We need a cheap palm-sized quadcopter for beginners to fly at home, and the thing that sells it is light: the guards round the propellers should glow, blue in front and green behind, so you can see which way it points. Style it like a little swept-wing jet. It has to hold its height when the stick is let go, and take off and land on carpet. We expect to sell 200,000 a year, and cost matters in every piece.

To fit the gift tray it must stay within 150 x 150 mm and 60 mm high, and I want it under 65 g. It flies with our existing 2.4 GHz handset, and our charger takes single-cell 3.7 V lithium packs, charged out of the craft. Plan on 13 W in hover for about 7 minutes a charge. People must be able to swap the pack and a broken propeller without tools, and see which propeller goes where. The battery compartment mustn't open from one careless push. It will be dropped and flown into walls: allow 20 N in all for a hard upright landing, and 10 N on the front of one guard.

We have our own plastics hall and assembly line, and the usual toy-trade suppliers nearby: electronics assembly, motors, cells, springs, stampings, turned parts, rubber, foam, printing and packaging. Tooling money is there if it saves pennies per craft.

**Design reasoning**

**What 13 W and 65 g leave me**

Seven minutes at 13 W is 1.5 Wh, or 0.41 Ah at 3.7 V. I take a 450 mAh pouch cell, 42 x 20 x 8 mm and 12.1 g. A first guess for a craft round such a cell is 49 g. Adding up the pieces gives more: 27.5 g of bought parts, about 24 g of large mouldings and some 5 g of board, propellers, feet and screws. I therefore size the rotors for 56 g, which is 14 g each in hover.

A hard landing puts 5 N on each foot. It also stops the craft at 20 N / 0.056 kg = 360 m/s², so the cell pushes on its bay with over 4 N.

**How large a rotor**

The tray would allow rings of 68 mm with 52 mm propellers. I choose 61 mm rings and 45 mm propellers. For the same thrust, torque grows with diameter, so the larger rotor needs 0.75 mN m in hover instead of 0.65. Motor current rises by 14% and heat in the winding by 30%, about 0.24 W a motor. That uses up the 0.23 W saved at the shaft, and the larger ring would also weigh more.

The shafts stand 73 mm apart lengthwise and 75 mm across, which leaves 12 and 14 mm between rings. Over the rings the craft measures 134 x 136 mm. The rings reach 4.7 mm ahead of the nose, so they meet a wall first. Their inner wall, 25.2 mm from the shaft, leaves 2.7 mm round the blades.

A geared motor could turn a slower, larger propeller, but needs gears and a second shaft with bearings at each corner. Brushless motors need a three-phase driver each. I use bought 7 x 20 mm brushed coreless motors with the propeller straight on the 1 mm shaft, so the motor's own two bushes are the only bearings. At 0.64 mN m/A:

- Hover, 25,000 rpm: 0.65 mN m, about 1.1 A.
- Full throttle at 3.7 V, 30,400 rpm: 1.0 mN m, 1.6 A and an estimated 21 g. Four give 84 g, 1.5 times the weight.
- Current limit, 2.2 A: 1.3 mN m peak after friction.

**One moulding carries everything**

Separate guards and arms on a central body would be easier to mould and replace, but each joint would sit where a crash bends it, and would need parts and labour. At 200,000 a year I put the pan, four ring troughs, spokes and motor pods into one injection-moulded PP frame. PP is light and tough, and in milky form it spreads the light. Walls are mostly 0.7 mm.

Three spokes carry each pod. The two outer ones stand on edge, 1.4 mm wide and 3.8 mm deep. The inner one is 3 mm wide and 4.4 mm deep, because it hides a 1.5 mm channel for the motor leads. Together they cover only about 6% of the air's way through the ring.

The motor is pushed up into its pod. Ribs on a 6.91 mm circle grip the 7 mm can, and two 0.5 mm hooks close under it with 0.3 mm of room for tolerance. Slots in the pod's top let the mould form these hooks without side slides. A TPE foot snaps into the pod's mouth. Its top stays 2.2 mm below the motor, so a landing goes into the pod's rim and not into the can. The feet lift the pods 8.6 mm off the carpet.

**Light all round, without glare**

An LED strip stuck under an open guard would be cheapest, but it would dazzle in spots and be torn off. I make each ring hollow: a trough in the frame and a snapped-on PP cover. A 3 mm flexible strip stands just outside the inner wall, sprung against small fins, with eight LEDs facing outward. It stops 45° short of the body on each side, where light would be wasted. The lights take 50 mA a ring, 0.2 A in all. Three hooks hold each cover, and a key in a fork over the inner spoke keeps it from turning off them.

**Cell below, jet above**

With the cell on top, the canopy or spine would have to open, and the spine is only 17.4 mm wide against a 20 mm cell. I hang a PP belly under the pan, and the cell slides in from behind. The belly's corners are cut, since a square corner would lie 22.2 mm from the shaft, inside the 22.5 mm blade circle.

The door is acetal, for its spring. Two arms carry square barbs, and both must be pinched before it opens. A sponge pad takes up the cell's length tolerance, and a thin foam pad on the cell takes the pressure of two ribs under the pan.

The upper shell is a single black PP moulding with nose, canopy, wings and tail. Four screws from below hold it, so none show from above.

**Board and leads**

The 0.8 mm FR4 board lies flat in the pan on two screws. It carries controller, 2.4 GHz receiver, inertial sensor, motor drivers and a barometer for height hold. Open-cell foam keeps rotor wash off the barometer. The aerial is a 31 mm wire, a quarter wave at 2.4 GHz.

Motor leads are AWG 28 with 2.5 A plugs, and light leads AWG 32. With all motors at their limit the cell gives 4 x 2.2 + 0.2 = 9 A, so its leads are AWG 22 with a 9 A plug, and its protection cuts off at 10 A. The slide switch is reached from below and only steers transistors, so a 0.1 A type will do.

**Putting it together**

Motors go in from below, then feet, strips and covers. The tested board is screwed down and plugged in, then the shell and the belly with its door are screwed on. The frame closes the notches that hold the door's pegs. The cell is plugged in outside and slides in through the open door. Propellers go on last. The anticlockwise ones carry a dot under each blade, and the frame has a dot under their rings. A propeller is meant to pull off by hand. A motor can be changed only with the shell, its propeller and its foot off, and has to be forced out past its hooks.

**Check against the brief**

- Size 150 x 150 x 60 mm: met, 134 x 136 x 52.3 mm.
- Under 65 g: about 56 g by adding up, or 57.5 g with the leads; to be weighed.
- 13 W for 7 minutes: I estimate 3.5 A from the cell in hover, less than the motors' 4 x 1.1 A because they are pulsed. That is 13 W, and 0.45 Ah / 3.5 A = 7.7 minutes. That leaves little reserve; to be tested.
- 3.7 V pack, charged outside: met. The charger's connector has yet to be asked for; if it isn't BT2.0, the pack's plug and its socket must change.
- Handset and height hold: provided for; to be tested. The receiver must also use the handset's protocol, which I still need from the buyer.
- Blue front, green rear, jet styling: met. An even glow isn't shown: the LEDs stand 17 mm apart, and a sample ring must tell whether it needs more.
- Carpet: 8.6 mm under the pods; to be tested on deep pile.
- Pack changed by hand, propellers marked: met by design. Propellers changed by hand: not shown yet. The force to press a propeller on, estimated at 16 to 30 N and borne by the motor's hooks, and the hub's grip after long use are to be tested. If the force is too high, the hub's ribs must be eased.
- Door safe from one push: met by design, as one arm alone doesn't free it. The arms' ends stand 2 mm below the belly, where they can catch, so the belly needs a ridge to shield them.
- 20 N landing: missed so far. I estimate 29 MPa in the bare frame against a yield of about 30, so it relies on the screwed shell and the covers for margin, and even with them one sharp corner may yield. Before the frame's mould is released, that corner must be rounded until it stays below yield at 20 N. The radius has to be worked out from the stress in the corner with shell and covers on, and the landing then tested.
- 10 N on a guard: estimated at up to 25 MPa, against the same yield of about 30; to be tested.
- 200,000 a year: the shaped plastic pieces are all moulded. Cost isn't worked out yet, and has to be before moulds are ordered.

Some weak spots stay open. An upward knock on a ring's edge or a sideways one on a foot can make sharp corners yield, so a fast crash will mark the frame; these corners must be rounded too. Near the end of a charge, full thrust falls to roughly 1.2 times the weight, and climbing gets slow; the voltage at which the controller must land the craft has to be worked out. The battery plug has no margin with all four motors at their limit, so the controller stops them if one stays there for 0.3 s, which the plug's 15 A peak rating covers. The model still has the frame's sharp corner, not yet rounded.

design.py (build123d, millimetres) builds the pieces and their assembly, and ends with product, the parts list, where each made piece names the folder of its shop programs. Part 1 of 2:

FILE: design.py
"""Palm-sized quadcopter with four lit propeller rings. Nose toward -x, left side toward -y.

The airframe's mouldings share one origin, on the floor under the middle of the craft. What belongs
to one rotor is built on that rotor's axis, with +x pointing at the body.
"""
import functools
import math

from build123d import *


# Rotor pattern: side in x, side in y, and the way from each rotor to the body
ROTOR_X, ROTOR_Y = 36.5, 37.5
ROTORS = {"front left": (-1, -1, 45), "front right": (-1, 1, -45), "rear right": (1, 1, -135), "rear left": (1, -1, 135)}
CLOCKWISE = ("front left", "rear right")
BLADE_ANGLES = {"front left": 134, "front right": 46, "rear right": 137, "rear left": 53}

DRAFT, LEAST_DRAFT = 1, 0.6
WALL = 0.7  # of the PP mouldings, as thin as they fill

# Light rings
RING_R, DUCT_R = 30.5, 25.2
RING_Z, LIP_Z, SEAM_Z = 30.5, 32, 33.4  # underside, outer seam, inner seam
TROUGH_Z = RING_Z + WALL
SHOULDER, CROWN = (28, 37.1), (25.45, 36)  # where the cover's arcs meet, as radius and height
HOOK_ANGLES, HOOK_W = (90, 180, 270), 2.4
HOOK_R, BARB, SILL_Z, HOOK_TOP, HOOK_PLAY = 29.1, 0.45, 32.8, 34.1, 0.05
HOOK_ROOM = 0.15  # between a catch's back and its barb, so that the hook closes over the highest catch
LEDGE = 0.25  # the square part of a catch's back, as wide as strips off a core; the rest is a 45 degree ramp
HOOK_PAD, CATCH_ARC = (27.7, 24), 10  # inner radius and arc of the pad that carries the lip's load round a hook's window
KEY_Z, KEY_END, KEY_T, KEY_PLAY = 32.2, 28.4, 0.9, 0.15  # the key that clocks a cover in the fork over the inner spoke
LUG_ANGLES, LUG_R, LUG_SIZE, LUG_TOP = (22, 33.5, 45), 29, (2.6, 3.8), 38.2
STRIP_R, STRIP_T, STRIP_W, STRIP_GAP = 26.7, 0.25, 3, 45  # the strip leaves STRIP_GAP free each side of the body
LEDS, LED_PITCH = 8, 37
FIN_ANGLES, FIN_TOP = (54.5, 69, 106, 143, 217, 254, 291, 305.5), 33.2  # fins that hold the strip and centre the cover

# Spokes and pods
SPOKE_ANGLES = (0, 120, 240)
SPOKE_W, SPOKE_DEPTH, SPOKE_RISE, SPOKE_Z = 1.4, 3.8, 22.5, 31.7
WIRE_SPOKE_W, WIRE_SPOKE_DEPTH = 3, 4.4
SPOKE_END, CHANNEL_W, CHANNEL_ROOF = 25.8, 1.5, 0.9  # wire channel under the inner spoke
OUTER_KNEE, INNER_KNEE = (26, 29.5, RING_Z), (22.5, 26.2, 28.5)  # where each spoke's underside bends, and the radius and height at which it ends
ROOT_END = 35.3  # the inner spoke runs on into the pan
POD_Z, POD_WAIST_Z, POD_TOP = 8.6, 23.1, 33.2
POD_R, POD_WAIST_R, POD_TOP_R, POD_MOUTH_R = 5.1, 5.35, 4.9, 2.7
POD_SLOT_W, POD_SLOT_Z, POD_RIB_R, POD_RIB_Z, POD_RIB_END = 1.4, 28, 6.4, 25.8, 17
POD_BORE_R = 4.2
SEAT_D, SEAT_L, SEAT_W = 6.91, 3, 1  # ribs grip each end of the 7 mm motor can, without draft
MOTOR_HOOK, MOTOR_HOOK_PLAY, MOTOR_HOOK_LEAD = 0.5, 0.3, 30  # two square hooks with room to close under the longest can; the leads' slot lets the pod spread
GROOVE, GROOVE_Z, GROOVE_H = 0.2, POD_Z + 0.5, 0.9  # in the pod's mouth, for the foot's barb
FOOT_TOP_R, FOOT_R, FLANGE_R, FLANGE_T = 3.7, 2.2, 4.8, 0.7
FOOT_GRIP, FOOT_PLUG_Z, FOOT_NOTCH_Z = 0.1, 10.3, 9.6
SEAT_FOOT = FOOT_PLUG_Z + 0.1

# Motors and propellers
MOTOR_D, MOTOR_L, SHAFT_D, SHAFT_OUT = 7, 20, 1, 5.2  # 720 coreless motor
MOTOR_TOP = POD_TOP - WALL
MOTOR_END = MOTOR_TOP - MOTOR_L
HUB_Z, HUB_D, HUB_H, PIP_D, PIP_H = 33.6, 4.4, 5.7, 0.9, 1.1
DOT_D, DOT_H, DOT_R = 1.4, 0.2, 7.5  # a dot under each anticlockwise blade, and under the pan beside its ring
HUB_BORE, HUB_GRIP, HUB_RIB_R = 1.1, 0.9, 0.2  # three narrow ribs crush on the 1 mm shaft, under a push that the motor's hooks bear
HUB_BORE_L = MOTOR_TOP + SHAFT_OUT - HUB_Z  # the shaft bottoms, which sets the propeller's height
BLADE_T, BLADE_EDGE, BLADE_CAMBER = 0.85, 0.6, 0.025  # a mouldable thickness
BLADE = [  # radius, chord in plan, blade angle, height of the chord's middle above the hub's foot
    (1.2, 3, 38, 3.5), (4, 4.8, 31, 3.5), (7.5, 6.6, 24, 3.4), (11, 7.8, 19, 3.3), (14.5, 8.2, 16, 3.2),
    (17.5, 7.6, 14, 3.1), (19.8, 6.3, 13, 3), (21.3, 4.6, 12, 3), (22.1, 2.9, 12, 3), (22.5, 1.2, 12, 3)]

# Middle pan of the frame, and the decks that close nose, tail and wing tips from below
PAN_Z, PAN_X, PAN_Y, PAN_WING = 28.5, 35, 35.5, (7.5, 41)  # it reaches further between the rings, under each wing
PAN_FLOOR = PAN_Z + WALL
DECK_Z = 33
NOSE_DECK = [(-57, 1.8), (-52, 3.3), (-45, 4.3), (-36, 4.8)]
END_WALL = 1.2  # of the pan, where the rings leave it
WIRE_WINDOW_R = 34.6  # the wire channel's open end, beyond the ring, passes a motor's plug on edge
PAN_WINDOW_X, PAN_WINDOW = -2, (24, 14)  # air for the board; passes the battery lead's socket
TAIL_WINDOW = (3.4, 2.2)  # room for a light socket's solder tails
LIGHT_NOTCH, LIGHT_NOTCH_W, LIGHT_NOTCH_Z = 27, 1.4, 30.7  # angle from the inner spoke at which a strip's leads cross the lip
SPRUE_X, SPRUE_D = 23, 2  # the sprue's stub stays under the spine

# Screws: 1.4 x 5 tapping screws in cored bosses
SCREW_D, SCREW_L, PILOT_D, CLEAR_D, HEAD_D, BOSS_D, WELL_D = 1.4, 5, 1.1, 1.6, 2.7, 3, 3.2
WEB, SPIGOT = 0.9, 0.6
BELLY_SCREWS, BELLY_BOSS_Z = [(x, y) for x in (-8, 8) for y in (-14.8, 14.8)], 18.5
BOARD_SCREWS = [(0, -11.5), (0, 11.5)]

# Upper shell
SKIN_Z, RIM_Z, NOSE_RIM = 30, 33, [(-63, 31), (-44, 33)]  # its bodies are drawn from SKIN_Z up, and trimmed at the rim
SHELL_SCREWS = [(0, -31, RIM_Z, 37.7), (0, 31, RIM_Z, 37.7), (30, 0, 36, 41.6), (-29.5, 0, 39, 48.5)]  # x, y, foot of the boss, end of its hole
FRAME_TOP = max(z for _, _, z, _ in SHELL_SCREWS) + SPIGOT
WELL_R, WELL_Z, WELL_SLOPE = 28.8, 37, 35  # the edge that lies on each ring, and its bevel
WING_PLAN = [(-37.2, 12), (-10, 40.3), (3, 55.3), (14, 59.4), (9.8, 45.9), (20, 40), (42, 12)]
WING_TOP = [(0, 41), (30, 38.5), (61, 36.8)]
SPINE_PLAN, SPINE_RIDGE = [(-37.7, 7.7), (-22, 8.7), (18.5, 8.7), (26, 0)], [(-38, 44.5), (26, 43.9)]
TAIL_PLAN, TAIL_RIDGE = [(12, 8.3), (43.6, 7.6), (50.8, 0)], [(26, 42.9), (51, 42.4)]
ROOF_PITCH, SIDE_LEAN = 21, 2
BLISTER_AT, BLISTER, BLISTER_TOP = (-14.5, 7), (6, 1.7), 43  # one each side of the fairing
FUSELAGE = [  # x, half width at the crease, height of the crease, height of the ridge
    (-62.3, 1.2, 31.8, 32.8), (-60.5, 2.3, 33.6, 36.2), (-57, 3.3, 36.9, 40.6), (-52, 4.1, 40.8, 44.3), (-46, 4.7, 44, 47),
    (-38, 5, 46.3, 48.4), (-30, 5, 46.4, 48.6), (-22, 4.7, 44.6, 47.5), (-15, 3.7, 43.6, 47), (-11, 2.4, 43.6, 46.2), (-8.5, 0.9, 43.4, 44.8)]
CANOPY = [(-53.2, 0.8, 41.8, 42.8), (-51, 2.3, 42.4, 46), (-47, 3.3, 44.2, 49.2), (-42, 3.8, 45.6, 51.5),
          (-36, 3.9, 46.2, 52.3), (-31, 3.4, 46.4, 51.7), (-28, 2.4, 46.4, 50.1), (-26.4, 1, 46.4, 48)]

# Belly, door and battery
BELLY_Z, BELLY_PLAN = 13.5, [(-26.2, 13.4), (-18.3, 17.8), (18.3, 17.8), (26.2, 13.4)]
BAY_Z, VENT, VENTS = BELLY_Z + WALL, (14, 3), (2, 4)
CELL_L, CELL_W, CELL_H, CELL_PLAY = 42, 20, 8, 0.3  # 802040 pouch cell with its protection board, 41 to 43 long
CELL_TOP, SQUEEZE = BAY_Z + CELL_H, 0.3
CELL_PAD, KEEL_Y, KEEL_L = (28, 18, 1), 8.3, 20  # the pad on the cell, and the frame's two keels that bear on it
PAD_SIZE, PAD_CORNER = (5, 14.5, 6), 1  # the end pad, squeezed by a quarter between front wall and cell, presses with about 1.5 N
PAD_X, PAD_PINCH, PAD_HOLD = BELLY_PLAN[0][0] + 0.3, 1, 2.8  # its cheeks stay clear of the longest cell
GUIDE_X, GUIDE_FLARE, GUIDE_H = (-18, 18.3), 24, 2.8
DOOR_X, DOOR_Z, DOOR_T, DOORWAY, DOOR_PLAY, DOOR_SWING = 24.3, 27.5, 1, 11.3, 0.2, 92  # the hinge and its range
PEG_D, PEG_L, NOTCH_W = 1.5, 1.5, 1.8
LATCH_T, LATCH_SLIT, LATCH_ROOT, LATCH_TIP = 1.5, 1.3, 1.5, 16
LATCH_BARB, LATCH_Z, LATCH_DEPTH, LATCH_SWING = 0.9, (11, 13), 3, 5.8
DOOR_EDGE = DOORWAY - DOOR_PLAY - LATCH_T - LATCH_SLIT
DOOR_SLOT_Z, DOOR_SLOT = 11.4, (14, 1.1)
JAMB_GROOVE_Z, JAMB_GROOVE_H, JAMB_GROOVE = 18.2, 0.8, 0.2  # shallow enough to shrink off the cavity

# Flight board and what stands on it
BOARD_Z, BOARD_T = 30.5, 0.8
BOARD_TOP = BOARD_Z + BOARD_T
BOARD_QUARTER = [(20, 6), (8, 15), (6, 17), (6, 25.5)]
BOARD_OUTLINE = [(sx * x, sy * y) for sx, sy in ((1, 1), (-1, 1), (-1, -1), (1, -1)) for x, y in BOARD_QUARTER[::sx * sy]]
BOARD_RESTS = [(-19.2, 0), (19.2, 0), (0, 22.5), (0, -18)]
MOTOR_SOCKET, LIGHT_SOCKET = (12.1, 7.2), (17.3, 2.9)  # mirrored to each rotor's corner
PIN_PITCH, PIN_Y, PIN_HOLE, PIN_L, SOCKET_SIZE, PLUG_OUT, PLUG_GRIP = 1.25, -0.45, 0.5, 2.3, (4.2, 3.2, 4), 1.2, 0.03  # Molex PicoBlade
MOTOR_SOCKET_SIZE, MOTOR_SOCKET_Y, MOTOR_PLUG_SIZE, MOTOR_PITCH = (4.2, 4.5, 1.4), -0.27, (3.2, 3.9, 1.3), 1.2  # Molex Pico-EZmate
SUPPLY_PADS, SUPPLY_HOLE = [(12.8, -1.4), (12.8, 1.4)], 1.2
AERIAL_PAD, AERIAL_HOLE, AERIAL_L, AERIAL_H, AERIAL_TURN = (-3.9, 23.6), 0.6, 31, 3.6, -11
BAROMETER_AT, BAROMETER = (-2.4, -22), (2.5, 2, 0.95)
BAROMETER_PAD, BAROMETER_SQUEEZE, BAROMETER_PINCH = (6, 6, 6), 1, 0.8
SWITCH_AT, SWITCH_SIZE, SWITCH_TRAVEL, KNOB = (0, -22.5), (6.8, 2.8, 1.5), 1.5, 1.3
SWITCH_TABS, SWITCH_TAB = [(x, y) for x in (-3.7, 3.7) for y in (-1.1, 1.1)], (0.6, 0.4, 0.15)  # at the corners of its case
LEAD_PLUG_SIZE, LEAD_SOCKET_L, LEAD_PLUG_OUT, LEAD_PITCH = (6.2, 3.1), 8, 5, 2  # BT2.0
LEAD_PLUG_AT = (2, -3.9, CELL_TOP + CELL_PAD[2])
THIN_WIRE, MOTOR_WIRE, THICK_WIRE = 0.5, 0.7, 1.3  # AWG 32, 28 and 22, over their insulation

BOTTOM = (Align.CENTER, Align.CENTER, Align.MIN)
TOP = (Align.CENTER, Align.CENTER, Align.MAX)


def tan(degrees):
    return math.tan(math.radians(degrees))


def rotor_place(rotor):
    sx, sy, to_body = ROTORS[rotor]
    return Pos(sx * ROTOR_X, sy * ROTOR_Y) * Rot(0, 0, to_body)


def rotor_places():
    return [rotor_place(rotor) for rotor in ROTORS]


def motor_socket_places():
    """Their leads leave toward the middle, and loop back over them."""
    return [Pos(sx * MOTOR_SOCKET[0], sy * MOTOR_SOCKET[1]) * Rot(0, 0, 90 - 90 * sy) for sx, sy, _ in ROTORS.values()]


def light_socket_places():
    return [Pos(sx * LIGHT_SOCKET[0], sy * LIGHT_SOCKET[1]) * Rot(0, 0, -90 * sx) for sx, sy, _ in ROTORS.values()]


def polygon(points, plane=Plane.XY):
    with BuildSketch(plane) as sketch:
        with BuildLine():
            Polyline(*points, close=True)
        make_face()
    return sketch.sketch


def plan(half, z, inset=0.0, corner=0.0):
    """An outline that is symmetric about the x axis, from its +y half."""
    with BuildSketch(Plane.XY.offset(z)) as sketch:
        with BuildLine():
            Polyline(*[(x, -y) for x, y in half if y], *half[::-1], close=True)
        make_face()
        if corner:
            fillet(sketch.vertices(), corner)
        if inset:
            offset(amount=-inset, kind=Kind.INTERSECTION)
    return sketch.sketch


def turned(points):
    """A solid of revolution about z, from radii and heights."""
    with BuildPart() as solid:
        revolve(polygon(points, Plane.XZ), Axis.Z)
    return solid.part


def post(diameter, root, tip, draft=DRAFT):
    """A round boss or core pin that measures `diameter` at its tip and widens toward its root."""
    return turned([(0, root), (diameter / 2 + abs(tip - root) * tan(draft), root), (diameter / 2, tip), (0, tip)])


def pilot_hole(mouth, end):
    """A tapping screw's drafted hole, with its lead-in; it measures PILOT_D halfway along the thread."""
    way, r = math.copysign(0.25, end - mouth), PILOT_D / 2 + (SCREW_L - WEB) / 2 * tan(LEAST_DRAFT)
    return turned([(0, mouth), (r + 0.2, mouth), (r, mouth + way), (r - abs(end - mouth) * tan(LEAST_DRAFT), end), (0, end)])


def screw_well(floor, seat):
    """The outside of a well that sinks a screw's head and takes the end of a boss at `seat`."""
    return post(WELL_D + 2 * WALL, floor, seat + SPIGOT)


def screw_well_bore(mouth, seat):
    r, head = WELL_D / 2, seat - WEB
    return turned([(0, mouth), (r + (head - mouth) * tan(DRAFT), mouth), (r, head), (CLEAR_D / 2, head), (CLEAR_D / 2, seat),
                   (r, seat), (r + 0.1, seat + SPIGOT), (0, seat + SPIGOT)])


def rib(length, thickness, root, tip):
    """A drafted rib along x."""
    wide = thickness / 2 + abs(tip - root) * tan(LEAST_DRAFT)
    with BuildPart() as solid:
        extrude(polygon([(-wide, root), (wide, root), (thickness / 2, tip), (-thickness / 2, tip)], Plane.YZ), length / 2, both=True)
    return solid.part


# ---------------------------------------------------------------- frame

def spoke_top(r):
    return SPOKE_Z - (DUCT_R - r) * tan(SPOKE_RISE)


def spoke(width, depth, knee):
    """A bar that climbs along +x; from its knee on it runs out under the ring."""
    start, (bend, end, end_z) = POD_BORE_R, knee
    section = polygon([(-width / 2, 1), (width / 2, 1), (width / 2 - 0.05, -depth), (0.05 - width / 2, -depth)], Plane.YZ.offset(start))
    side = [(start, spoke_top(start)), (SPOKE_END, spoke_top(SPOKE_END)), (SPOKE_END, end_z + 0.2), (end, end_z + 0.2), (end, end_z),
            (bend, spoke_top(bend) - depth), (start, spoke_top(start) - depth)]
    with BuildPart() as bar:
        extrude(Pos(0, 0, spoke_top(start) - 0.1) * section, RING_R, dir=(1, 0, tan(SPOKE_RISE)))
        extrude(polygon(side, Plane.XZ), width, both=True, mode=Mode.INTERSECT)
    return bar.part


def duct_face(z):
    """Radius of the ring's inner wall on the rotor's side."""
    return DUCT_R - (SEAM_Z - z) * tan(DRAFT)


def duct_back(z):
    """Radius of the ring's inner wall on the LED strip's side."""
    return DUCT_R + WALL + (SEAM_Z - z) * tan(DRAFT)


def pod_bore():
    """The groove for the foot, the room round the motor, and the mouth that the shaft turns in."""
    r, above = POD_BORE_R, GROOVE_Z + GROOVE_H
    top = r - (MOTOR_TOP - above) * tan(LEAST_DRAFT)
    return turned([(0, POD_Z), (r + 0.1, POD_Z), (r, POD_Z + 0.2), (r, GROOVE_Z), (r + GROOVE, GROOVE_Z + GROOVE), (r + GROOVE, above - GROOVE), (r, above),
                   (top, MOTOR_TOP - 0.6), (top - 0.6, MOTOR_TOP), (POD_MOUTH_R, MOTOR_TOP), (POD_MOUTH_R, POD_TOP), (0, POD_TOP)])


def seat_rib():
    """Grips the top of the can, and guides the rest of it."""
    seat, wall, grip = SEAT_D / 2, POD_BORE_R + 0.1, MOTOR_TOP - SEAT_L
    guide = seat + (grip - MOTOR_END) * tan(LEAST_DRAFT)
    side = [(wall, SEAT_FOOT), (guide + 0.4, SEAT_FOOT), (guide, MOTOR_END), (seat, grip), (seat, MOTOR_TOP + 0.2), (wall - 0.4, MOTOR_TOP + 0.2), (wall, MOTOR_TOP - 0.4)]
    with BuildPart() as part:
        add(rib(4 * wall, SEAT_W, POD_TOP, SEAT_FOOT))
        extrude(polygon(side, Plane.XZ), SEAT_W, both=True, mode=Mode.INTERSECT)
    return part.part


def under_slot(side):
    """A profile, as wide as the drafted continuation of a slot in the pod's top."""
    with BuildPart() as part:
        add(rib(4 * POD_R, POD_SLOT_W - 2 * (POD_SLOT_Z - SEAT_FOOT) * tan(LEAST_DRAFT), POD_TOP + 1, SEAT_FOOT))
        extrude(polygon(side, Plane.XZ), POD_SLOT_W, both=True, mode=Mode.INTERSECT)
    return part.part


def hook_rib():
    """Grips the lower end of the can and hooks under it, behind a lead-in. The slot above it is the window that it is moulded through."""
    seat, wall, tip = SEAT_D / 2, POD_BORE_R + 0.1, MOTOR_D / 2 - MOTOR_HOOK
    top, grip = MOTOR_END - MOTOR_HOOK_PLAY, MOTOR_END + SEAT_L - 0.3
    land = SEAT_FOOT + (MOTOR_HOOK + 0.2) / tan(MOTOR_HOOK_LEAD)
    return under_slot([(wall, SEAT_FOOT), (MOTOR_D / 2 + 0.2, SEAT_FOOT), (tip, land), (tip, top), (seat, top), (seat, grip),
                       (seat + (POD_SLOT_Z - grip) * tan(LEAST_DRAFT), POD_SLOT_Z), (wall, POD_SLOT_Z)])


def wire_way():
    """The motor leads' way: a slot up the pod, and the channel under the inner spoke, which opens into the pan beyond the ring."""
    half, start, end = CHANNEL_W / 2, POD_BORE_R - 0.8, DUCT_R + 0.5
    roof = lambda r: spoke_top(r) - CHANNEL_ROOF
    low = roof(start) - WIRE_SPOKE_DEPTH
    section = polygon([(0.02 - half, roof(start)), (half - 0.02, roof(start)), (half + 0.03, low), (-half - 0.03, low)], Plane.YZ.offset(start))
    with BuildPart() as way:
        extrude(section, (end - start) / math.cos(math.radians(SPOKE_RISE)), dir=(1, 0, tan(SPOKE_RISE)))
        for r0, r1, bottom, top in ((start, POD_WAIST_R + 0.2, POD_Z - 1, low + 2), (end - 0.08, WIRE_WINDOW_R - 1, PAN_Z - 2, roof(end) - 0.05),
                                    (RING_R + 0.2, WIRE_WINDOW_R, PAN_Z - 1, SEAM_Z)):
            with Locations(((r0 + r1) / 2, 0)):
                add(rib(r1 - r0, CHANNEL_W + 0.04, bottom, top))
    return way.part


def hook_window(top):
    """The opening under a hook's barb."""
    with BuildPart() as window:
        with BuildSketch(Plane.XY.offset(RING_Z - 1)):
            with Locations((HOOK_R, 0)):
                RectangleRounded(3, HOOK_W + 1.2, 0.6, align=(Align.MIN, Align.CENTER))
        extrude(amount=top - RING_Z + 1)
    return window.part


@functools.cache
def trough():
    """The lower half of a light ring, with the hooks that hold its cover."""
    lip, tip, strip = RING_R - WALL, HOOK_R + BARB, STRIP_R + STRIP_T
    sill, knee = SILL_Z + HOOK_ROOM, HOOK_R + HOOK_PLAY + LEDGE
    hook = polygon([(HOOK_R - WALL - 0.1, TROUGH_Z - 0.2), (HOOK_R, TROUGH_Z - 0.2), (HOOK_R, sill), (knee, sill), (tip, sill + tip - knee),
                    (tip, sill + 0.35), (HOOK_R - 0.05, HOOK_TOP), (HOOK_R - WALL, HOOK_TOP)], Plane.XZ)
    stop = polygon([(DUCT_R + 0.4, TROUGH_Z - 0.2), (strip + 0.8, TROUGH_Z - 0.2), (strip + 0.2, FIN_TOP), (DUCT_R + 0.4, FIN_TOP)], Plane.XZ)
    fin = polygon([(strip, TROUGH_Z - 0.2), (lip + 0.2, TROUGH_Z - 0.2), (lip + 0.2, LIP_Z), (lip - 0.08, LIP_Z), (lip - 0.1, LIP_Z + 0.6),
                   (lip - 0.6, FIN_TOP), (strip + 0.5, FIN_TOP), (strip + 0.02, FIN_TOP - 0.6)], Plane.XZ)
    with BuildPart() as ring:
        with BuildSketch(Plane.XZ) as section:
            with BuildLine():
                Polyline((duct_face(RING_Z), RING_Z), (RING_R, RING_Z), (RING_R, LIP_Z), (lip, LIP_Z), (lip - 0.1, TROUGH_Z),
                         (duct_back(TROUGH_Z), TROUGH_Z), (duct_back(SEAM_Z), SEAM_Z), (DUCT_R, SEAM_Z), close=True)
            make_face()
            fillet(section.vertices().group_by(Axis.Y)[0].sort_by(Axis.X)[-1], 1)
        revolve(axis=Axis.Z)
        with BuildSketch(Plane.XY.offset(TROUGH_Z - 0.2)) as pad:
            with BuildLine():
                arc = CenterArc((0, 0), lip + 0.1, -HOOK_PAD[1] / 2, HOOK_PAD[1])
                Polyline(arc @ 1, (HOOK_PAD[0], HOOK_W), (HOOK_PAD[0], -HOOK_W), arc @ 0)
            make_face()
        for angle in HOOK_ANGLES:
            extrude(Rot(0, 0, angle) * pad.sketch, LIP_Z - TROUGH_Z + 0.1, dir=(0, 0, 1))
            add(Rot(0, 0, angle) * hook_window(LIP_Z + 0.1), mode=Mode.SUBTRACT)
            extrude(Rot(0, 0, angle) * hook, HOOK_W / 2, both=True)
        for side in (-1, 1):  # stops for the ends of the LED strip
            extrude(Rot(0, 0, side * (STRIP_GAP - 1.1)) * stop, WALL / 2, both=True)
        for angle in FIN_ANGLES:
            extrude(Rot(0, 0, angle) * fin, WALL / 2, both=True)
    return ring.part


@functools.cache
def pod():
    """A motor pod with its three spokes and six ribs."""
    with BuildPart() as part:
        with BuildSketch(Plane.XZ) as section:
            with BuildLine():
                Polyline((0, POD_Z), (POD_R, POD_Z), (POD_WAIST_R, POD_WAIST_Z), (POD_TOP_R, POD_TOP), (0, POD_TOP), close=True)
            make_face()
            fillet(section.vertices().group_by(Axis.Y)[-1].sort_by(Axis.X)[-1], 1.2)
            fillet(section.vertices().group_by(Axis.Y)[0].sort_by(Axis.X)[-1], 0.3)
        revolve(axis=Axis.Z)
        root = spoke_top(POD_R) - 0.3
        shoulder = [(POD_RIB_R - 0.1, POD_RIB_Z - 0.8), (POD_RIB_R - 0.8, POD_RIB_Z), (4.5, POD_RIB_Z)]
        side = [(SPOKE_W / 2 - 0.18, POD_RIB_END), (SPOKE_W / 2 - 0.1, root), (SPOKE_W / 2 - 0.13, POD_RIB_Z)]
        with BuildPart(mode=Mode.PRIVATE) as long_rib:
            extrude(polygon([(4.5, POD_RIB_END), (POD_R, POD_RIB_END), (POD_RIB_R, root - 2), (POD_RIB_R, root + 0.4), *shoulder], Plane.XZ), SPOKE_W, both=True)
            extrude(polygon([*side, *[(-y, z) for y, z in side[::-1]]], Plane.YZ), 8, both=True, mode=Mode.INTERSECT)
        for angle in SPOKE_ANGLES:
            (width, depth), turn = (SPOKE_W, SPOKE_DEPTH) if angle else (WIRE_SPOKE_W, WIRE_SPOKE_DEPTH), Rot(0, 0, angle)
            add(turn * spoke(width, depth, OUTER_KNEE if angle else INNER_KNEE))
            extrude(turn * polygon([(4.5, root - 0.3), (POD_RIB_R, root + 0.4), *shoulder], Plane.XZ), width / 2 - 0.1, both=True)
            add(turn * Rot(0, 0, 60) * long_rib.part)
            with BuildSketch(Plane.XY.offset(POD_SLOT_Z)):
                with PolarLocations(4, 1, angle):
                    Rectangle(4, POD_SLOT_W)
            extrude(amount=POD_TOP - POD_SLOT_Z + 0.1, taper=-DRAFT, mode=Mode.SUBTRACT)
        add(pod_bore(), rotation=(0, 0, 180), mode=Mode.SUBTRACT)
        add([Rot(0, 0, angle + 60) * seat_rib() for angle in SPOKE_ANGLES])
        add([Rot(0, 0, angle) * hook_rib() for angle in SPOKE_ANGLES[1:]])
    return part.part


@functools.cache
def spoke_root():
    """The inner spoke runs on through the ring into the pan. Its fork takes the cover's key."""
    start, gap = DUCT_R + 0.3, KEY_T / 2 + KEY_PLAY
    side = [(start, PAN_Z + 0.3), (ROOT_END, PAN_Z + 0.3), (ROOT_END, BOARD_Z - 0.4), (RING_R + 1, LIP_Z - 0.1), (RING_R - 1, LIP_Z - 0.1), (KEY_END, FIN_TOP), (start, FIN_TOP)]
    with BuildPart() as root:
        add(rib(4 * ROOT_END, WIRE_SPOKE_W + 0.1, PAN_Z, SEAM_Z))
        extrude(polygon(side, Plane.XZ), WIRE_SPOKE_W, both=True, mode=Mode.INTERSECT)
        extrude(polygon([(-gap, LIP_Z - 0.1), (gap, LIP_Z - 0.1), (gap + 0.02, FIN_TOP - 0.4), (gap + 0.4, FIN_TOP + 0.1), (-gap - 0.4, FIN_TOP + 0.1), (-gap - 0.02, FIN_TOP - 0.4)], Plane.YZ),
                RING_R, mode=Mode.SUBTRACT)
    return root.part


def pan_block(inset, z0, z1):
    """The pan's drafted box, `inset` from its outside."""
    grow = (z0 - PAN_Z) * tan(2) - inset
    with BuildPart() as block:
        with BuildSketch(Plane.XY.offset(z0)):
            for x, y in ((PAN_X, PAN_Y), PAN_WING):
                Rectangle(2 * (x + grow), 2 * (y + grow))
        extrude(amount=z1 - z0, taper=-2)
    return block.part


def deck_plan(z):
    """The tongues under nose, tail and wing tips, a little inside the upper shell's rim."""
    inset = WALL + 0.3
    tip = [WING_PLAN[1], *WING_PLAN[2:5], (WING_PLAN[4][0], PAN_WING[1] - 4), (WING_PLAN[1][0], PAN_WING[1] - 4)]
    with BuildSketch() as wing:
        add(polygon(tip[::-1]))
        offset(amount=-inset, kind=Kind.INTERSECTION)
    with BuildSketch(Plane.XY.offset(z)) as decks:
        add(wing.sketch)
        mirror(about=Plane.XZ)
        add(plan(NOSE_DECK + [(1 - PAN_X, NOSE_DECK[-1][1])], 0))
        add(plan([(PAN_X - 3, TAIL_PLAN[1][1]), *TAIL_PLAN[1:]], 0, inset))
        with Locations(*rotor_places()):
            Circle(RING_R + 0.4, mode=Mode.SUBTRACT)
    return decks.sketch


def keel():
    """Stiffens the pan and holds the cell down; the cell runs in under its sloping end."""
    root, tip, half = PAN_Z + 0.4, CELL_TOP + CELL_PAD[2] * (1 - SQUEEZE), KEEL_L / 2
    with BuildPart() as part:
        add(rib(2 * KEEL_L, WALL, root, tip))
        extrude(polygon([(-half - 3, root), (half + 3, root), (half - 1, tip + 1.6), (half - 5, tip), (5 - half, tip), (1 - half, tip + 1.6)], Plane.XZ), 2, both=True, mode=Mode.INTERSECT)
    return part.part


@functools.cache
def make_frame():
    """Milky lower shell: pan, four ring troughs, spokes and pods in one moulding."""
    deck_top = DECK_Z + WALL
    lip, lean = RING_R - WALL + 0.05, (SEAM_Z - PAN_Z) * tan(DRAFT)
    with BuildPart() as room:  # both walls of each ring run on through the pan
        add(pan_block(END_WALL, PAN_FLOOR, deck_top + 1))
        with Locations(*rotor_places()):
            add(turned([(0, PAN_Z), (duct_back(PAN_Z), PAN_Z), (duct_back(36), 36), (0, 36)]), mode=Mode.SUBTRACT)
            add(turned([(lip - lean, PAN_Z), (lip + WALL + lean, PAN_Z), (lip + WALL, SEAM_Z), (lip, SEAM_Z)]), rotation=(0, 0, 180), mode=Mode.SUBTRACT)
            add(spoke_root(), mode=Mode.SUBTRACT)
    with BuildPart() as frame:
        add(pan_block(0, PAN_Z, deck_top))
        extrude(deck_plan(DECK_Z), WALL, dir=(0, 0, 1))
        with Locations(*rotor_places()):
            add(turned([(0, PAN_Z), (duct_face(RING_Z), PAN_Z), (duct_face(RING_Z), RING_Z), (DUCT_R + 0.4, RING_Z + 0.4), (RING_R - 0.6, RING_Z + 0.4),
                        (RING_R - 0.6, LIP_Z), (RING_R + 0.3, LIP_Z), (RING_R + 0.3, 36), (0, 36)]), mode=Mode.SUBTRACT)
            add(trough())
            add(pod())
            add(spoke_root())
        add(room.part, mode=Mode.SUBTRACT)

        # Wells for the shell's screws, bosses for belly and board
        for x, y, seat, _ in SHELL_SCREWS:
            with Locations((x, y)):
                add(screw_well(PAN_Z + 0.4, seat))
                add(screw_well_bore(PAN_Z, seat), mode=Mode.SUBTRACT)
        with Locations(*BELLY_SCREWS):
            add(post(BOSS_D, PAN_Z + 0.4, BELLY_BOSS_Z))
            add(pilot_hole(BELLY_BOSS_Z, BELLY_BOSS_Z + SCREW_L), mode=Mode.SUBTRACT)
            add(post(CLEAR_D - 0.1, PAN_FLOOR, BELLY_BOSS_Z + SCREW_L, LEAST_DRAFT), mode=Mode.SUBTRACT)
        with Locations(*BOARD_SCREWS):
            add(post(BOSS_D, PAN_Z + 0.4, BOARD_Z))
            add(post(BOSS_D, PAN_Z + 0.4, BOARD_TOP - SCREW_L - 1.4))
            add(pilot_hole(BOARD_Z, BOARD_TOP - SCREW_L - 0.6), mode=Mode.SUBTRACT)
        with Locations(*BOARD_RESTS):
            add(post(1.2, PAN_Z + 0.4, BOARD_Z))
        with Locations((SPRUE_X, 0)):
            add(post(SPRUE_D, PAN_Z + 0.4, FRAME_TOP, 1.5))

        with Locations((0, -KEEL_Y), (0, KEEL_Y)):
            add(keel())

        # Two webs under the tail that stop the open door at its edge
        start, end = PAN_X - 0.3, DOOR_X + DOOR_Z - BELLY_Z
        with Locations(((start + end) / 2, -4), ((start + end) / 2, 4)):
            add(rib(end - start, WALL, DECK_Z + 0.3, PAN_Z))

        # Ways for the leads, and the switch's window
        with Locations(*rotor_places()):
            add(wire_way(), mode=Mode.SUBTRACT)
        for rotor, (sx, sy, _) in ROTORS.items():
            with Locations(rotor_place(rotor) * Rot(0, 0, sx * sy * LIGHT_NOTCH) * Pos(RING_R - WALL / 2, 0)):
                add(rib(2, LIGHT_NOTCH_W, SEAM_Z, LIGHT_NOTCH_Z), mode=Mode.SUBTRACT)
            if rotor not in CLOCKWISE:
                with Locations(rotor_place(rotor) * Rot(0, 0, -sx * sy * LIGHT_NOTCH) * Pos(SHOULDER[0], 0)):
                    add(post(DOT_D, PAN_Z + 0.2, PAN_Z - DOT_H, 20))
        extrude(pan_windows(), WALL, mode=Mode.SUBTRACT)
    return frame.part


def pan_windows():
    with BuildSketch(Plane.XY.offset(PAN_Z)) as windows:
        with Locations((PAN_WINDOW_X, 0)):
            RectangleRounded(*PAN_WINDOW, 2)
        for x, y in SUPPLY_PADS:  # slits that grip the battery lead and take its pull off the solder
            with Locations((x - 2, y)):
                SlotCenterToCenter(4, THICK_WIRE)
        with Locations(*light_socket_places()):
            with Locations((0, PIN_Y)):
                RectangleRounded(*TAIL_WINDOW, 0.9)
        with Locations(SWITCH_AT):
            RectangleRounded(SWITCH_SIZE[0] + 1, SWITCH_SIZE[1] + 1, 0.5)
    return windows.sketch


# ---------------------------------------------------------------- light rings

def ring_outline(grow=0.0):
    """Section through the outside of a ring cover, run on down past its seams."""
    with BuildSketch(Plane.XZ) as section:
        with BuildLine():
            shoulder = TangentArc((RING_R, LIP_Z), SHOULDER, tangent=(-0.03, 1))
            TangentArc(SHOULDER, CROWN, tangent=shoulder % 1)
            Polyline(CROWN, (DUCT_R, SEAM_Z), (DUCT_R, PAN_Z - 1), (RING_R, PAN_Z - 1), (RING_R, LIP_Z))
        make_face()
        if grow:
            offset(amount=grow, kind=Kind.INTERSECTION)
    return section.sketch


def lugs(side, grow=0.0, foot=SEAM_Z):
    """The three lugs of a front ring that stand in the wing's leading edge."""
    with BuildPart() as part:
        with BuildSketch(Plane.XY.offset(foot)):
            for angle in LUG_ANGLES:
                with PolarLocations(LUG_R, 1, side * angle):
                    RectangleRounded(LUG_SIZE[0] + 2 * grow, LUG_SIZE[1] + 2 * grow, 0.9 + grow)
        if grow:
            extrude(amount=LUG_TOP + 3 - foot, taper=-DRAFT)
        else:
            extrude(amount=LUG_TOP - foot, taper=DRAFT)
            fillet(part.edges().group_by(Axis.Z)[-1], 0.7)
    return part.part


def ring_cover(lug_side):
    nose, root = HOOK_R + HOOK_PLAY, RING_R - 0.6
    catch = polygon([(RING_R - WALL, LIP_Z), (root, LIP_Z), (root, SILL_Z + root - nose - LEDGE), (nose + LEDGE, SILL_Z),
                     (nose, SILL_Z), (nose, SILL_Z - 0.3)], Plane.XZ)
    behind = duct_back(KEY_Z) + 0.2
    key = polygon([(behind, KEY_Z), (KEY_END - 0.4, KEY_Z), (KEY_END - 0.3, LUG_TOP), (DUCT_R, LUG_TOP), (DUCT_R, SEAM_Z + 0.2), (behind - 0.05, SEAM_Z + 0.2)], Plane.XZ)
    with BuildPart() as room:
        revolve(ring_outline(-WALL), Axis.Z)
        with BuildSketch(Plane.XY.offset(TROUGH_Z + STRIP_W + 0.15)):  # ribs that keep the strip down
            with PolarLocations(STRIP_R - 0.2, LEDS - 1, 180 - LED_PITCH * (LEDS - 2) / 2, LED_PITCH * (LEDS - 1)):
                Rectangle(1.8, WALL)
        extrude(amount=3, mode=Mode.SUBTRACT)
    with BuildPart() as blade:
        add(rib(4 * RING_R, KEY_T, LUG_TOP, KEY_Z))
        extrude(key, KEY_T, both=True, mode=Mode.INTERSECT)
        revolve(ring_outline(-WALL / 2), Axis.Z, mode=Mode.INTERSECT)
    with BuildPart() as cover:
        revolve(ring_outline(), Axis.Z)
        if lug_side:
            add(lugs(lug_side))
        add(room.part, mode=Mode.SUBTRACT)
        add(turned([(0, 20), (RING_R + 1, 20), (RING_R + 1, LIP_Z), (SHOULDER[0], LIP_Z), (SHOULDER[0], SEAM_Z), (0, SEAM_Z)]), mode=Mode.SUBTRACT)
        for angle in HOOK_ANGLES:  # catches for the frame's hooks
            revolve(Rot(0, 0, angle - CATCH_ARC / 2) * catch, Axis.Z, CATCH_ARC)
        add(blade.part)  # the key that keeps them under the hooks
    return cover.part


def make_rear_ring_cover():
    return ring_cover(0)


def make_left_ring_cover():
    return ring_cover(-1)


def make_right_ring_cover():
    with BuildPart() as cover:
        add(mirror(make_left_ring_cover(), Plane.XZ, mode=Mode.PRIVATE))
    return cover.part


def make_led_strip():
    """Flexible strip that stands round the ring's inner wall, sprung against the fins, with its LEDs facing out."""
    section = polygon([(STRIP_R, TROUGH_Z), (STRIP_R + STRIP_T, TROUGH_Z), (STRIP_R + STRIP_T, TROUGH_Z + STRIP_W), (STRIP_R, TROUGH_Z + STRIP_W)], Plane.XZ)
    with BuildPart() as strip:
        revolve(Rot(0, 0, STRIP_GAP) * section, Axis.Z, 360 - 2 * STRIP_GAP)
        with Locations((0, 0, TROUGH_Z + STRIP_W / 2)):
            with PolarLocations(STRIP_R + STRIP_T + 0.3, LEDS, 180 - LED_PITCH * (LEDS - 1) / 2, LED_PITCH * LEDS):
                Box(0.8, 2, 1.25)
    return strip.part


# ---------------------------------------------------------------- upper shell

def arch(x, half, eave, ridge, base, lean, fullness):
    """A section across the fuselage: two leaning sides and a crown."""
    foot, handle = half + (eave - base) * tan(lean), eave + (ridge - eave) * 4 / 3
    with BuildSketch(Plane.YZ.offset(x)) as section:
        with BuildLine():
            Polyline((-half, eave), (-foot, base), (foot, base), (half, eave))
            Bezier((half, eave), (fullness * half, handle), (-fullness * half, handle), (-half, eave))
        make_face()
    return section.sketch


def hull(rows, wall, lean, fullness):
    """A smooth body through the rows; with a wall, the room inside it."""
    if wall:
        steep = [math.hypot(1, (c[3] - a[3]) / (c[0] - a[0])) for a, c in zip(rows, rows[2:])]
        rows = [(x, half - wall * (k + 3) / 4, eave - wall * (k - 0.6), ridge - wall * k) for (x, half, eave, ridge), k in zip(rows[1:], steep)]
    with BuildPart() as body:
        loft([arch(*row, SKIN_Z - wall, lean, fullness) for row in rows])
    return body.part


def roofed(half_plan, ridge, wall):
    """A drafted block under a shallow gable."""
    (x0, z0), (x1, z1) = ridge
    fall = (z1 - z0) / (x1 - x0)
    z, drop = z0 + (-60 - x0) * fall - wall / math.cos(math.radians(ROOF_PITCH)), 12 * tan(ROOF_PITCH)
    gable = polygon([(-12, 20), (12, 20), (12, z - drop), (0, z), (-12, z - drop)], Plane.YZ.offset(-60))
    with BuildPart() as body:
        extrude(plan(half_plan, SKIN_Z - wall, wall), 17, dir=(0, 0, 1), taper=SIDE_LEAN)
        extrude(gable, 120, dir=(1, 0, fall), mode=Mode.INTERSECT)
    return body.part


def wings(wall):
    top = [(y, z - wall) for y, z in WING_TOP]
    edge, reach = WELL_Z - wall / math.cos(math.radians(WELL_SLOPE)), 7
    well = turned([(0, 20), (WELL_R - wall, 20), (WELL_R - wall, edge - wall * tan(WELL_SLOPE)), (WELL_R + reach, edge + reach * tan(WELL_SLOPE)), (0, 45)])
    with BuildPart() as body:
        extrude(plan(WING_PLAN, SKIN_Z - wall, wall), 13, dir=(0, 0, 1), taper=DRAFT)
        with BuildSketch(Plane.YZ):
            with BuildLine():
                ThreePointArc(*top)
                ThreePointArc(*[(-y, z) for y, z in top])
                Polyline(top[-1], (top[-1][0], 20), (-top[-1][0], 20), (-top[-1][0], top[-1][1]))
            make_face()
        extrude(amount=60, both=True, mode=Mode.INTERSECT)
        with Locations(*rotor_places()):
            add(well, mode=Mode.SUBTRACT)
    return body.part


def blister():
    with BuildPart() as part:
        with BuildSketch(Plane.XY.offset(BLISTER_TOP - 2.5)):
            SlotOverall(*BLISTER)
        extrude(amount=2.5, taper=SIDE_LEAN)
        fillet(part.edges().group_by(Axis.Z)[-1], 0.6)
    return part.part


def pad_clip():
    """Four cheeks under the wing pinch the barometer's pad, and the cross between them presses it down."""
    cheek, root = (BAROMETER_PAD[0] - BAROMETER_PINCH + WALL) / 2, WING_TOP[0][1]
    with BuildPart() as clip:
        with PolarLocations(0, 2, 0, 180):
            add(rib(2 * cheek, WALL, root, BOARD_TOP + BAROMETER_PAD[2] - BAROMETER_SQUEEZE))
        with PolarLocations(cheek, 4):
            add(Rot(0, 0, 90) * rib(2, WALL, root, RIM_Z + 1.5))
    return clip.part


@functools.cache
def shell_body(wall=0.0):
    """The upper shell's skin as one solid; with a wall, the room inside it."""
    with BuildPart() as body:
        add(wings(wall))
        add(roofed(SPINE_PLAN, SPINE_RIDGE, wall))
        add(roofed(TAIL_PLAN, TAIL_RIDGE, wall))
        add(hull(FUSELAGE, wall, 5, 0.5))
        add(hull(CANOPY, wall, DRAFT, 0.9))
        if not wall:
            with Locations(BLISTER_AT, (BLISTER_AT[0], -BLISTER_AT[1])):
                add(blister())
            for rotor, side in (("front left", -1), ("front right", 1)):
                add(rotor_place(rotor) * lugs(side, 0.15, SKIN_Z), mode=Mode.SUBTRACT)
    return body.part


def under_rim(lift=0.0):
    """All that lies below the upper shell's rim."""
    edge = [(-100, NOSE_RIM[0][1]), *NOSE_RIM, (100, RIM_Z)]
    with BuildPart() as below:
        extrude(polygon([*[(x, z + lift) for x, z in edge], (100, 0), (-100, 0)], Plane.XZ), 100, both=True)
    return below.part


@functools.cache
def shell_hollow():
    """The shell's inside: its room and the seats on the four rings, less the screw bosses and the pad's clip."""
    with BuildPart() as ring:
        revolve(ring_outline(0.1), Axis.Z)
    with BuildPart() as hollow:
        add(shell_body(WALL))
        with Locations(*rotor_places()):
            add(ring.part)
        for x, y, seat, end in SHELL_SCREWS:
            with Locations((x, y)):
                add(post(BOSS_D, end + 3, seat, LEAST_DRAFT), mode=Mode.SUBTRACT)
                add(pilot_hole(seat, end))
        with Locations(BAROMETER_AT):
            add(pad_clip(), mode=Mode.SUBTRACT)
    return hollow.part


@functools.cache
def make_upper_shell():
    """Nose, canopy, spine, tail and swept wings in one moulding."""
    with BuildPart() as shell:
        add(shell_body())
        add(under_rim(), mode=Mode.SUBTRACT)
        add(shell_hollow(), mode=Mode.SUBTRACT)
    return shell.part


# ---------------------------------------------------------------- belly and door

def belly_block(inset):
    with BuildPart() as block:
        extrude(plan(BELLY_PLAN, BELLY_Z + inset, inset, 2.5), PAN_Z - BELLY_Z - inset, dir=(0, 0, 1), taper=-DRAFT)
        fillet(block.edges().group_by(Axis.Z)[0], 1.4 - inset)
    return block.part


def jamb_slots(x, reach, z0, z1, taper):
    with BuildPart() as slots:
        with BuildSketch(Plane.XY.offset(z0)):
            with GridLocations(0, 2 * DOORWAY + reach - 1, 1, 2):
                with Locations((x, 0)):
                    Rectangle(NOTCH_W, reach + 1)
        extrude(amount=z1 - z0, taper=taper)
    return slots.part


def peg_notches():
    """Open from above; the frame shuts them."""
    return jamb_slots(DOOR_X, PEG_L, DOOR_Z - NOTCH_W / 2, PAN_Z, 0)


def latch_slots():
    """Open from below; the barbs catch behind their outer faces."""
    return jamb_slots(DOOR_X + (DOOR_T - NOTCH_W) / 2, LATCH_BARB + 0.3, BELLY_Z, DOOR_Z - NOTCH_W / 2 - WALL, LEAST_DRAFT)


def doorway():
    """Its floor reaches the door between the two latch arms."""
    lean = (PAN_Z - BAY_Z) * tan(LEAST_DRAFT)
    across = polygon([(-DOORWAY, BELLY_Z), (DOORWAY, BELLY_Z), (DOORWAY + lean, PAN_Z), (-DOORWAY - lean, PAN_Z)], Plane.YZ.offset(DOOR_X - LATCH_DEPTH - 0.3))
    with BuildPart() as opening:
        extrude(across, 8, dir=(1, 0, 0))
        with Locations((DOOR_X - DOOR_T / 2, 0, BAY_Z)):
            Box(10, 2 * DOOR_EDGE, 2, align=(Align.MAX, Align.CENTER, Align.MAX), mode=Mode.SUBTRACT)
    return opening.part


def jamb_grooves():
    with BuildPart() as grooves:
        with Locations((DOOR_X, 0, JAMB_GROOVE_Z)):
            Box(5, 40, JAMB_GROOVE_H, align=(Align.MIN, Align.CENTER, Align.CENTER))
        add(belly_block(JAMB_GROOVE), mode=Mode.SUBTRACT)
    return grooves.part


def cell_guide():
    """A rail beside the cell, flared out to the jamb."""
    (front, knee), y = GUIDE_X, CELL_W / 2 + CELL_PLAY
    end = DOOR_X - NOTCH_W / 2 - 0.8
    flare = y + (end - knee) * tan(GUIDE_FLARE)
    with BuildPart() as guide:
        extrude(polygon([(front, y), (knee, y), (end, flare), (end, flare + WALL + 0.1), (knee - 0.15, y + WALL), (front, y + WALL)], Plane.XY.offset(BELLY_Z)), WALL + GUIDE_H, dir=(0, 0, 1))
    return guide.part


@functools.cache
def make_belly():
    """The battery bay, open at the back."""
    cheek_y = (PAD_SIZE[0] - PAD_PINCH + WALL) / 2
    with BuildPart() as room:
        add(belly_block(WALL))
        with BuildSketch(Plane.XY.offset(BELLY_Z)):  # jambs
            with Locations((DOOR_X - NOTCH_W / 2 - 1.1, 0)):
                Rectangle(8, 40, align=(Align.MIN, Align.CENTER))
        extrude(amount=PAN_Z - BELLY_Z, taper=LEAST_DRAFT, mode=Mode.SUBTRACT)
        for x, y in BELLY_SCREWS:
            with BuildSketch(Plane.XY.offset(BELLY_Z)):
                with Locations((x, y + math.copysign(2, y))):
                    SlotCenterToCenter(4, WELL_D + 2 * WALL + 0.2, rotation=90)
            extrude(amount=BELLY_BOSS_Z + SPIGOT - BELLY_Z, taper=DRAFT, mode=Mode.SUBTRACT)
        add([cell_guide(), cell_guide().mirror(Plane.XZ)], mode=Mode.SUBTRACT)
        with Locations((PAD_X, -cheek_y), (PAD_X, cheek_y)):  # cheeks that pinch the end pad
            add(rib(2 * PAD_HOLD, WALL, BELLY_Z, CELL_TOP), mode=Mode.SUBTRACT)
    with BuildPart() as belly:
        add(belly_block(0))
        add(room.part, mode=Mode.SUBTRACT)
        add(doorway(), mode=Mode.SUBTRACT)
        add(jamb_grooves(), mode=Mode.SUBTRACT)
        with BuildSketch(Plane.XY.offset(BELLY_Z)):  # air for the cell and the barometer
            with GridLocations(VENT[0] + 2, VENT[1] + 1.6, *VENTS):
                SlotOverall(*VENT)
        extrude(amount=WALL, mode=Mode.SUBTRACT)
        add(peg_notches(), mode=Mode.SUBTRACT)
        add(latch_slots(), mode=Mode.SUBTRACT)
        with Locations(*BELLY_SCREWS):
            add(screw_well_bore(BELLY_Z, BELLY_BOSS_Z), mode=Mode.SUBTRACT)
    return belly.part

def make_battery_door():
    """Hangs from two pegs on its y axis. Its square barbs leave the jambs only when the ends of both spring arms, under the belly, are pinched."""
    half, height, face = DOORWAY - DOOR_PLAY, DOOR_Z - BELLY_Z, DOOR_T / 2
    back, crest = face - 0.1, half + LATCH_BARB
    barb = polygon([(-1.45, half - 0.2), (-1.45, half), (0, crest), (back, crest), (back, half - 0.2)], Plane.XY.offset(-LATCH_Z[1]))
    hanging = (Align.MAX, Align.MAX, Align.MAX)
    with BuildPart() as door:
        with BuildSketch(Plane.YZ):
            Rectangle(2 * DOOR_EDGE, height, align=(Align.CENTER, Align.MAX))
            with Locations((0, -DOOR_SLOT_Z)):
                SlotOverall(*DOOR_SLOT, mode=Mode.SUBTRACT)
        extrude(amount=face, both=True)
        Cylinder(PEG_D / 2, 2 * (half + PEG_L), rotation=(90, 0, 0))
        chamfer(door.edges().filter_by(GeomType.CIRCLE).filter_by(lambda e: abs(e.center().Y) > half + 1), 0.25)
        with Locations((face, half, 0)):  # spring arm and its root
            Box(face + LATCH_DEPTH, LATCH_T, LATCH_TIP, align=hanging)
            Box(face + LATCH_DEPTH, half - DOOR_EDGE, LATCH_ROOT, align=hanging)
        extrude(barb, LATCH_Z[1] - LATCH_Z[0], dir=(0, 0, 1))
        with Locations((0, DOOR_EDGE, 0)):  # a rib that carries the arm and presses on the battery
            Box(DOOR_X - CELL_L / 2, DOOR_T, DOOR_Z - BAY_Z - 0.8, align=hanging)
        split(bisect_by=Plane.XZ, keep=Keep.BOTTOM)
        mirror(about=Plane.XZ)
    return door.part


def foam_pad(length, width, thickness):
    with BuildPart() as pad:
        with BuildSketch():
            RectangleRounded(length, width, PAD_CORNER)
        extrude(amount=thickness)
    return pad.part


def make_battery_pad():
    """Soft sponge that stands between the bay's floor and the pan, and keeps the cell against the door."""
    return foam_pad(*PAD_SIZE)


def make_cell_pad():
    """Stuck on the cell: the frame's ribs press on it, and the plug lies on it."""
    return foam_pad(*CELL_PAD)


def make_barometer_pad():
    """Open-cell foam without adhesive, which the barometer breathes through; it keeps off light and the rotors' wash."""
    return foam_pad(*BAROMETER_PAD)


# ---------------------------------------------------------------- propellers and feet

def camber_line(chord, angle, z, bulge=0.0):
    """The three Bezier points of a blade's curve across its chord, leading edge first."""
    half = chord / 2
    rise, sag = half * tan(angle), BLADE_CAMBER * half * half
    return (-half, z + rise - sag), (0, z + sag + 2 * bulge), (half, z - rise - sag)


def blade_section(r, chord, angle, z):
    edge = BLADE_EDGE / 2 / math.cos(math.radians(angle))
    bulge = (BLADE_T - BLADE_EDGE) / 2 / math.cos(math.radians(angle)) * min(1, chord / 3)
    back, face = camber_line(chord, angle, z + edge, bulge), camber_line(chord, angle, z - edge, -bulge)
    with BuildSketch(Plane.YZ.offset(r)) as section:
        with BuildLine():
            Bezier(*back)
            Line(back[2], face[2])
            Bezier(*face[::-1])
            Line(face[0], back[0])
        make_face()
    return section.sketch


@functools.cache
def make_cw_propeller():
    """Turns clockwise, seen from above."""
    with BuildPart() as propeller:
        blade = loft([blade_section(*row) for row in BLADE])
        add(Rot(0, 0, 180) * blade)
        with BuildSketch(Plane.XZ) as hub:
            with BuildLine():
                Polyline((0, 0), (HUB_D / 2 - 0.08, 0), (HUB_D / 2, BLADE[0][3]), (HUB_D / 2 - 0.05, HUB_H), (0, HUB_H), close=True)
            make_face()
            fillet(hub.vertices().group_by(Axis.Y)[-1].sort_by(Axis.X)[-1], 0.7)
        revolve(axis=Axis.Z)
        add(post(PIP_D, HUB_H - 0.2, HUB_H + PIP_H, 30))
        with BuildSketch():
            Circle(HUB_BORE / 2)
            with PolarLocations(HUB_GRIP / 2 + HUB_RIB_R, 3, 60):
                Circle(HUB_RIB_R, mode=Mode.SUBTRACT)
        extrude(amount=HUB_BORE_L, mode=Mode.SUBTRACT)
        add(turned([(0, 0), (HUB_BORE / 2 + 0.25, 0), (HUB_GRIP / 2 - 0.05, 0.5), (0, 0.5)]), mode=Mode.SUBTRACT)
    return propeller.part


def make_ccw_propeller():
    _, _, angle, z = next(row for row in BLADE if row[0] == DOT_R)
    with BuildPart() as propeller:
        add(mirror(make_cw_propeller(), Plane.XZ, mode=Mode.PRIVATE))
        with PolarLocations(DOT_R, 2):
            add(post(DOT_D - 0.4, z, z - BLADE_T / 2 - DOT_D / 2 * tan(angle) - DOT_H, 20))
    return propeller.part


def make_foot():
    """Its flange bears on the pod's rim and its barb lies in the pod's groove. It stays clear of the motor, and its notch passes the leads."""
    neck, barb, bore = POD_BORE_R, POD_BORE_R + GROOVE + FOOT_GRIP, FOOT_TOP_R - WALL - 0.1
    under = POD_Z - FLANGE_T
    with BuildPart() as foot:
        with BuildSketch(Plane.XZ) as section:
            with BuildLine():
                Polyline((0, 0), (FOOT_R, 0), (FOOT_TOP_R - 0.15, under - 0.7), (FLANGE_R - 0.05, under), (FLANGE_R, POD_Z), (neck, POD_Z), (neck, GROOVE_Z),
                         (barb, GROOVE_Z + GROOVE + FOOT_GRIP), (barb, FOOT_NOTCH_Z - 0.05), (neck - 0.2, FOOT_PLUG_Z), (bore + 0.35, FOOT_PLUG_Z),
                         (bore, under), (FOOT_R - WALL + 0.1, 1), (0, 1), close=True)
            make_face()
            fillet(section.vertices().group_by(Axis.Y)[0].sort_by(Axis.X)[-1], 0.9)
        revolve(axis=Axis.Z)
        with BuildSketch(Plane.XY.offset(FOOT_NOTCH_Z)):
            Rectangle(FLANGE_R, CHANNEL_W + 0.3, align=(Align.MIN, Align.CENTER))
        extrude(amount=FOOT_PLUG_Z - FOOT_NOTCH_Z, taper=-DRAFT, mode=Mode.SUBTRACT)
    return foot.part


# ---------------------------------------------------------------- board and bought parts

def make_flight_board():
    with BuildPart() as board:
        with BuildSketch():
            add(polygon(BOARD_OUTLINE))
            with Locations(*BOARD_SCREWS):
                Circle(CLEAR_D / 2, mode=Mode.SUBTRACT)
            with Locations(*light_socket_places()):
                with Locations((-PIN_PITCH / 2, PIN_Y), (PIN_PITCH / 2, PIN_Y)):
                    Circle(PIN_HOLE / 2, mode=Mode.SUBTRACT)
            with Locations(*SUPPLY_PADS):
                Circle(SUPPLY_HOLE / 2, mode=Mode.SUBTRACT)
            with Locations(AERIAL_PAD):
                Circle(AERIAL_HOLE / 2, mode=Mode.SUBTRACT)
        extrude(amount=BOARD_T)
    return board.part


def make_motor():
    """The can, with its front face on z = 0."""
    with BuildPart() as can:
        Cylinder(MOTOR_D / 2, MOTOR_L, align=TOP)
        fillet(can.edges().group_by(Axis.Z)[-1], 0.3)
        Cylinder(1.2, 0.4, align=BOTTOM)
        with Locations((0, 0, 1)):
            Cylinder(SHAFT_D / 2 + 0.03, MOTOR_L, align=TOP, mode=Mode.SUBTRACT)
    return can.part


def make_motor_shaft():
    with BuildPart() as shaft:
        with Locations((0, 0, SHAFT_OUT)):
            Cylinder(SHAFT_D / 2, SHAFT_OUT + MOTOR_L - 1.05, align=TOP)
        chamfer(shaft.edges().group_by(Axis.Z)[-1], 0.1)
    return shaft.part


def plug_nose(grow):
    """The keyed end of a 1.25 mm plug, in its socket's coordinates."""
    with BuildPart() as nose:
        with BuildSketch(Plane.XY.offset(1)):
            Rectangle(SOCKET_SIZE[0] - 1 + grow, SOCKET_SIZE[1] - 1.2 + grow)
            with Locations((0, SOCKET_SIZE[1] / 2 - 0.5)):
                Rectangle(1 + grow, 0.4 + grow)
        extrude(amount=SOCKET_SIZE[2] - 1)
    return nose.part


def make_socket():
    with BuildPart() as socket:
        Box(*SOCKET_SIZE, align=BOTTOM)
        add(plug_nose(0), mode=Mode.SUBTRACT)
        with Locations((-PIN_PITCH / 2, PIN_Y), (PIN_PITCH / 2, PIN_Y)):
            Cylinder(0.2, PIN_L, align=TOP)
    return socket.part


def make_plug():
    with BuildPart() as plug:
        add(plug_nose(PLUG_GRIP))
        with Locations((0, 0, SOCKET_SIZE[2])):
            Box(SOCKET_SIZE[0], SOCKET_SIZE[1] - 0.6, PLUG_OUT, align=BOTTOM)
    return plug.part


def motor_plug_body(grow):
    """The keyed plug, in its socket's coordinates; it is pressed in from above."""
    with BuildPart() as body:
        with BuildSketch(Plane.XY.offset(0.25)) as keyed:
            with Locations((0, MOTOR_SOCKET_Y - MOTOR_SOCKET_SIZE[1] / 2)):
                Rectangle(MOTOR_PLUG_SIZE[0] + grow, MOTOR_PLUG_SIZE[1], align=(Align.CENTER, Align.MIN))
            chamfer(keyed.vertices().group_by(Axis.Y)[0], 0.5)
        extrude(amount=MOTOR_PLUG_SIZE[2])
    return body.part


def make_motor_socket():
    with BuildPart() as socket:
        with Locations((0, MOTOR_SOCKET_Y)):
            Box(*MOTOR_SOCKET_SIZE, align=BOTTOM)
        add(motor_plug_body(0), mode=Mode.SUBTRACT)
    return socket.part


def make_motor_plug():
    return motor_plug_body(PLUG_GRIP)


def make_barometer():
    with BuildPart() as sensor:
        Box(*BAROMETER, align=BOTTOM)
    return sensor.part


def make_aerial():
    """A quarter wave of stiff insulated wire, from its hole in the board out into the right wing."""
    with BuildPart() as aerial:
        with BuildLine():
            FilletPolyline((0, 0, -BOARD_T), (0, 0, AERIAL_H), (0, AERIAL_L - AERIAL_H, AERIAL_H), radius=3 * THIN_WIRE)
        with BuildSketch(Plane.XY.offset(-BOARD_T)):
            Circle(THIN_WIRE / 2)
        sweep()
    return aerial.part


def make_switch():
    """Hangs under the board from z = 0. Its four soldered tabs take the finger's push."""
    with BuildPart() as case:
        Box(*SWITCH_SIZE, align=TOP)
        with Locations(*SWITCH_TABS):
            Box(*SWITCH_TAB, align=TOP)
        with Locations((0, 0, -0.4)):
            Box(3 + SWITCH_TRAVEL, 1.86, 0.76, align=TOP, mode=Mode.SUBTRACT)
            Box(KNOB + SWITCH_TRAVEL, KNOB + 0.1, SWITCH_SIZE[2], align=TOP, mode=Mode.SUBTRACT)
    return case.part


def make_switch_slider():
    with BuildPart() as slider:
        with Locations((0, 0, -0.43)):
            Box(3, 1.8, 0.7, align=TOP)
            Box(KNOB, KNOB, SWITCH_SIZE[2] + 1.4, align=TOP)
    return slider.part


def make_battery():
    """Pouch cell; the low end carries its protection circuit, and the end of its tape stands up as a pull tab."""
    end = CELL_L / 2
    with BuildPart() as cell:
        Box(CELL_L, CELL_W, CELL_H, align=BOTTOM)
        fillet(cell.edges().filter_by(Axis.X), 1.5)
        with Locations((end, 0, CELL_H)):
            Box(9, CELL_W, 6, mode=Mode.SUBTRACT)
        extrude(polygon([(end - 1, 0.3), (end + 1.9, 0.3), (end + 1.9, CELL_H + 0.5), (end + 1.7, CELL_H + 0.5), (end + 1.7, 0.5), (end - 1, 0.5)], Plane.XZ), 5, both=True)
    return cell.part


def make_battery_socket():
    """Its mouth is at x = 0 and faces +x."""
    with BuildPart() as socket:
        Box(LEAD_SOCKET_L, *LEAD_PLUG_SIZE, align=(Align.MAX, Align.CENTER, Align.MIN))
        add(battery_plug_nose(0), mode=Mode.SUBTRACT)
    return socket.part


def battery_plug_nose(grow):
    with BuildPart() as nose:
        with BuildSketch(Plane.YZ) as keyed:
            with Locations((0, LEAD_PLUG_SIZE[1] / 2)):
                Rectangle(LEAD_PLUG_SIZE[0] - 1.4 + grow, LEAD_PLUG_SIZE[1] - 1.2 + grow)
            chamfer(keyed.vertices().group_by(Axis.Y)[-1], 0.6)
        extrude(amount=-5)
    return nose.part


def make_battery_plug():
    with BuildPart() as plug:
        add(battery_plug_nose(PLUG_GRIP))
        Box(LEAD_PLUG_OUT, *LEAD_PLUG_SIZE, align=(Align.MIN, Align.CENTER, Align.MIN))
    return plug.part
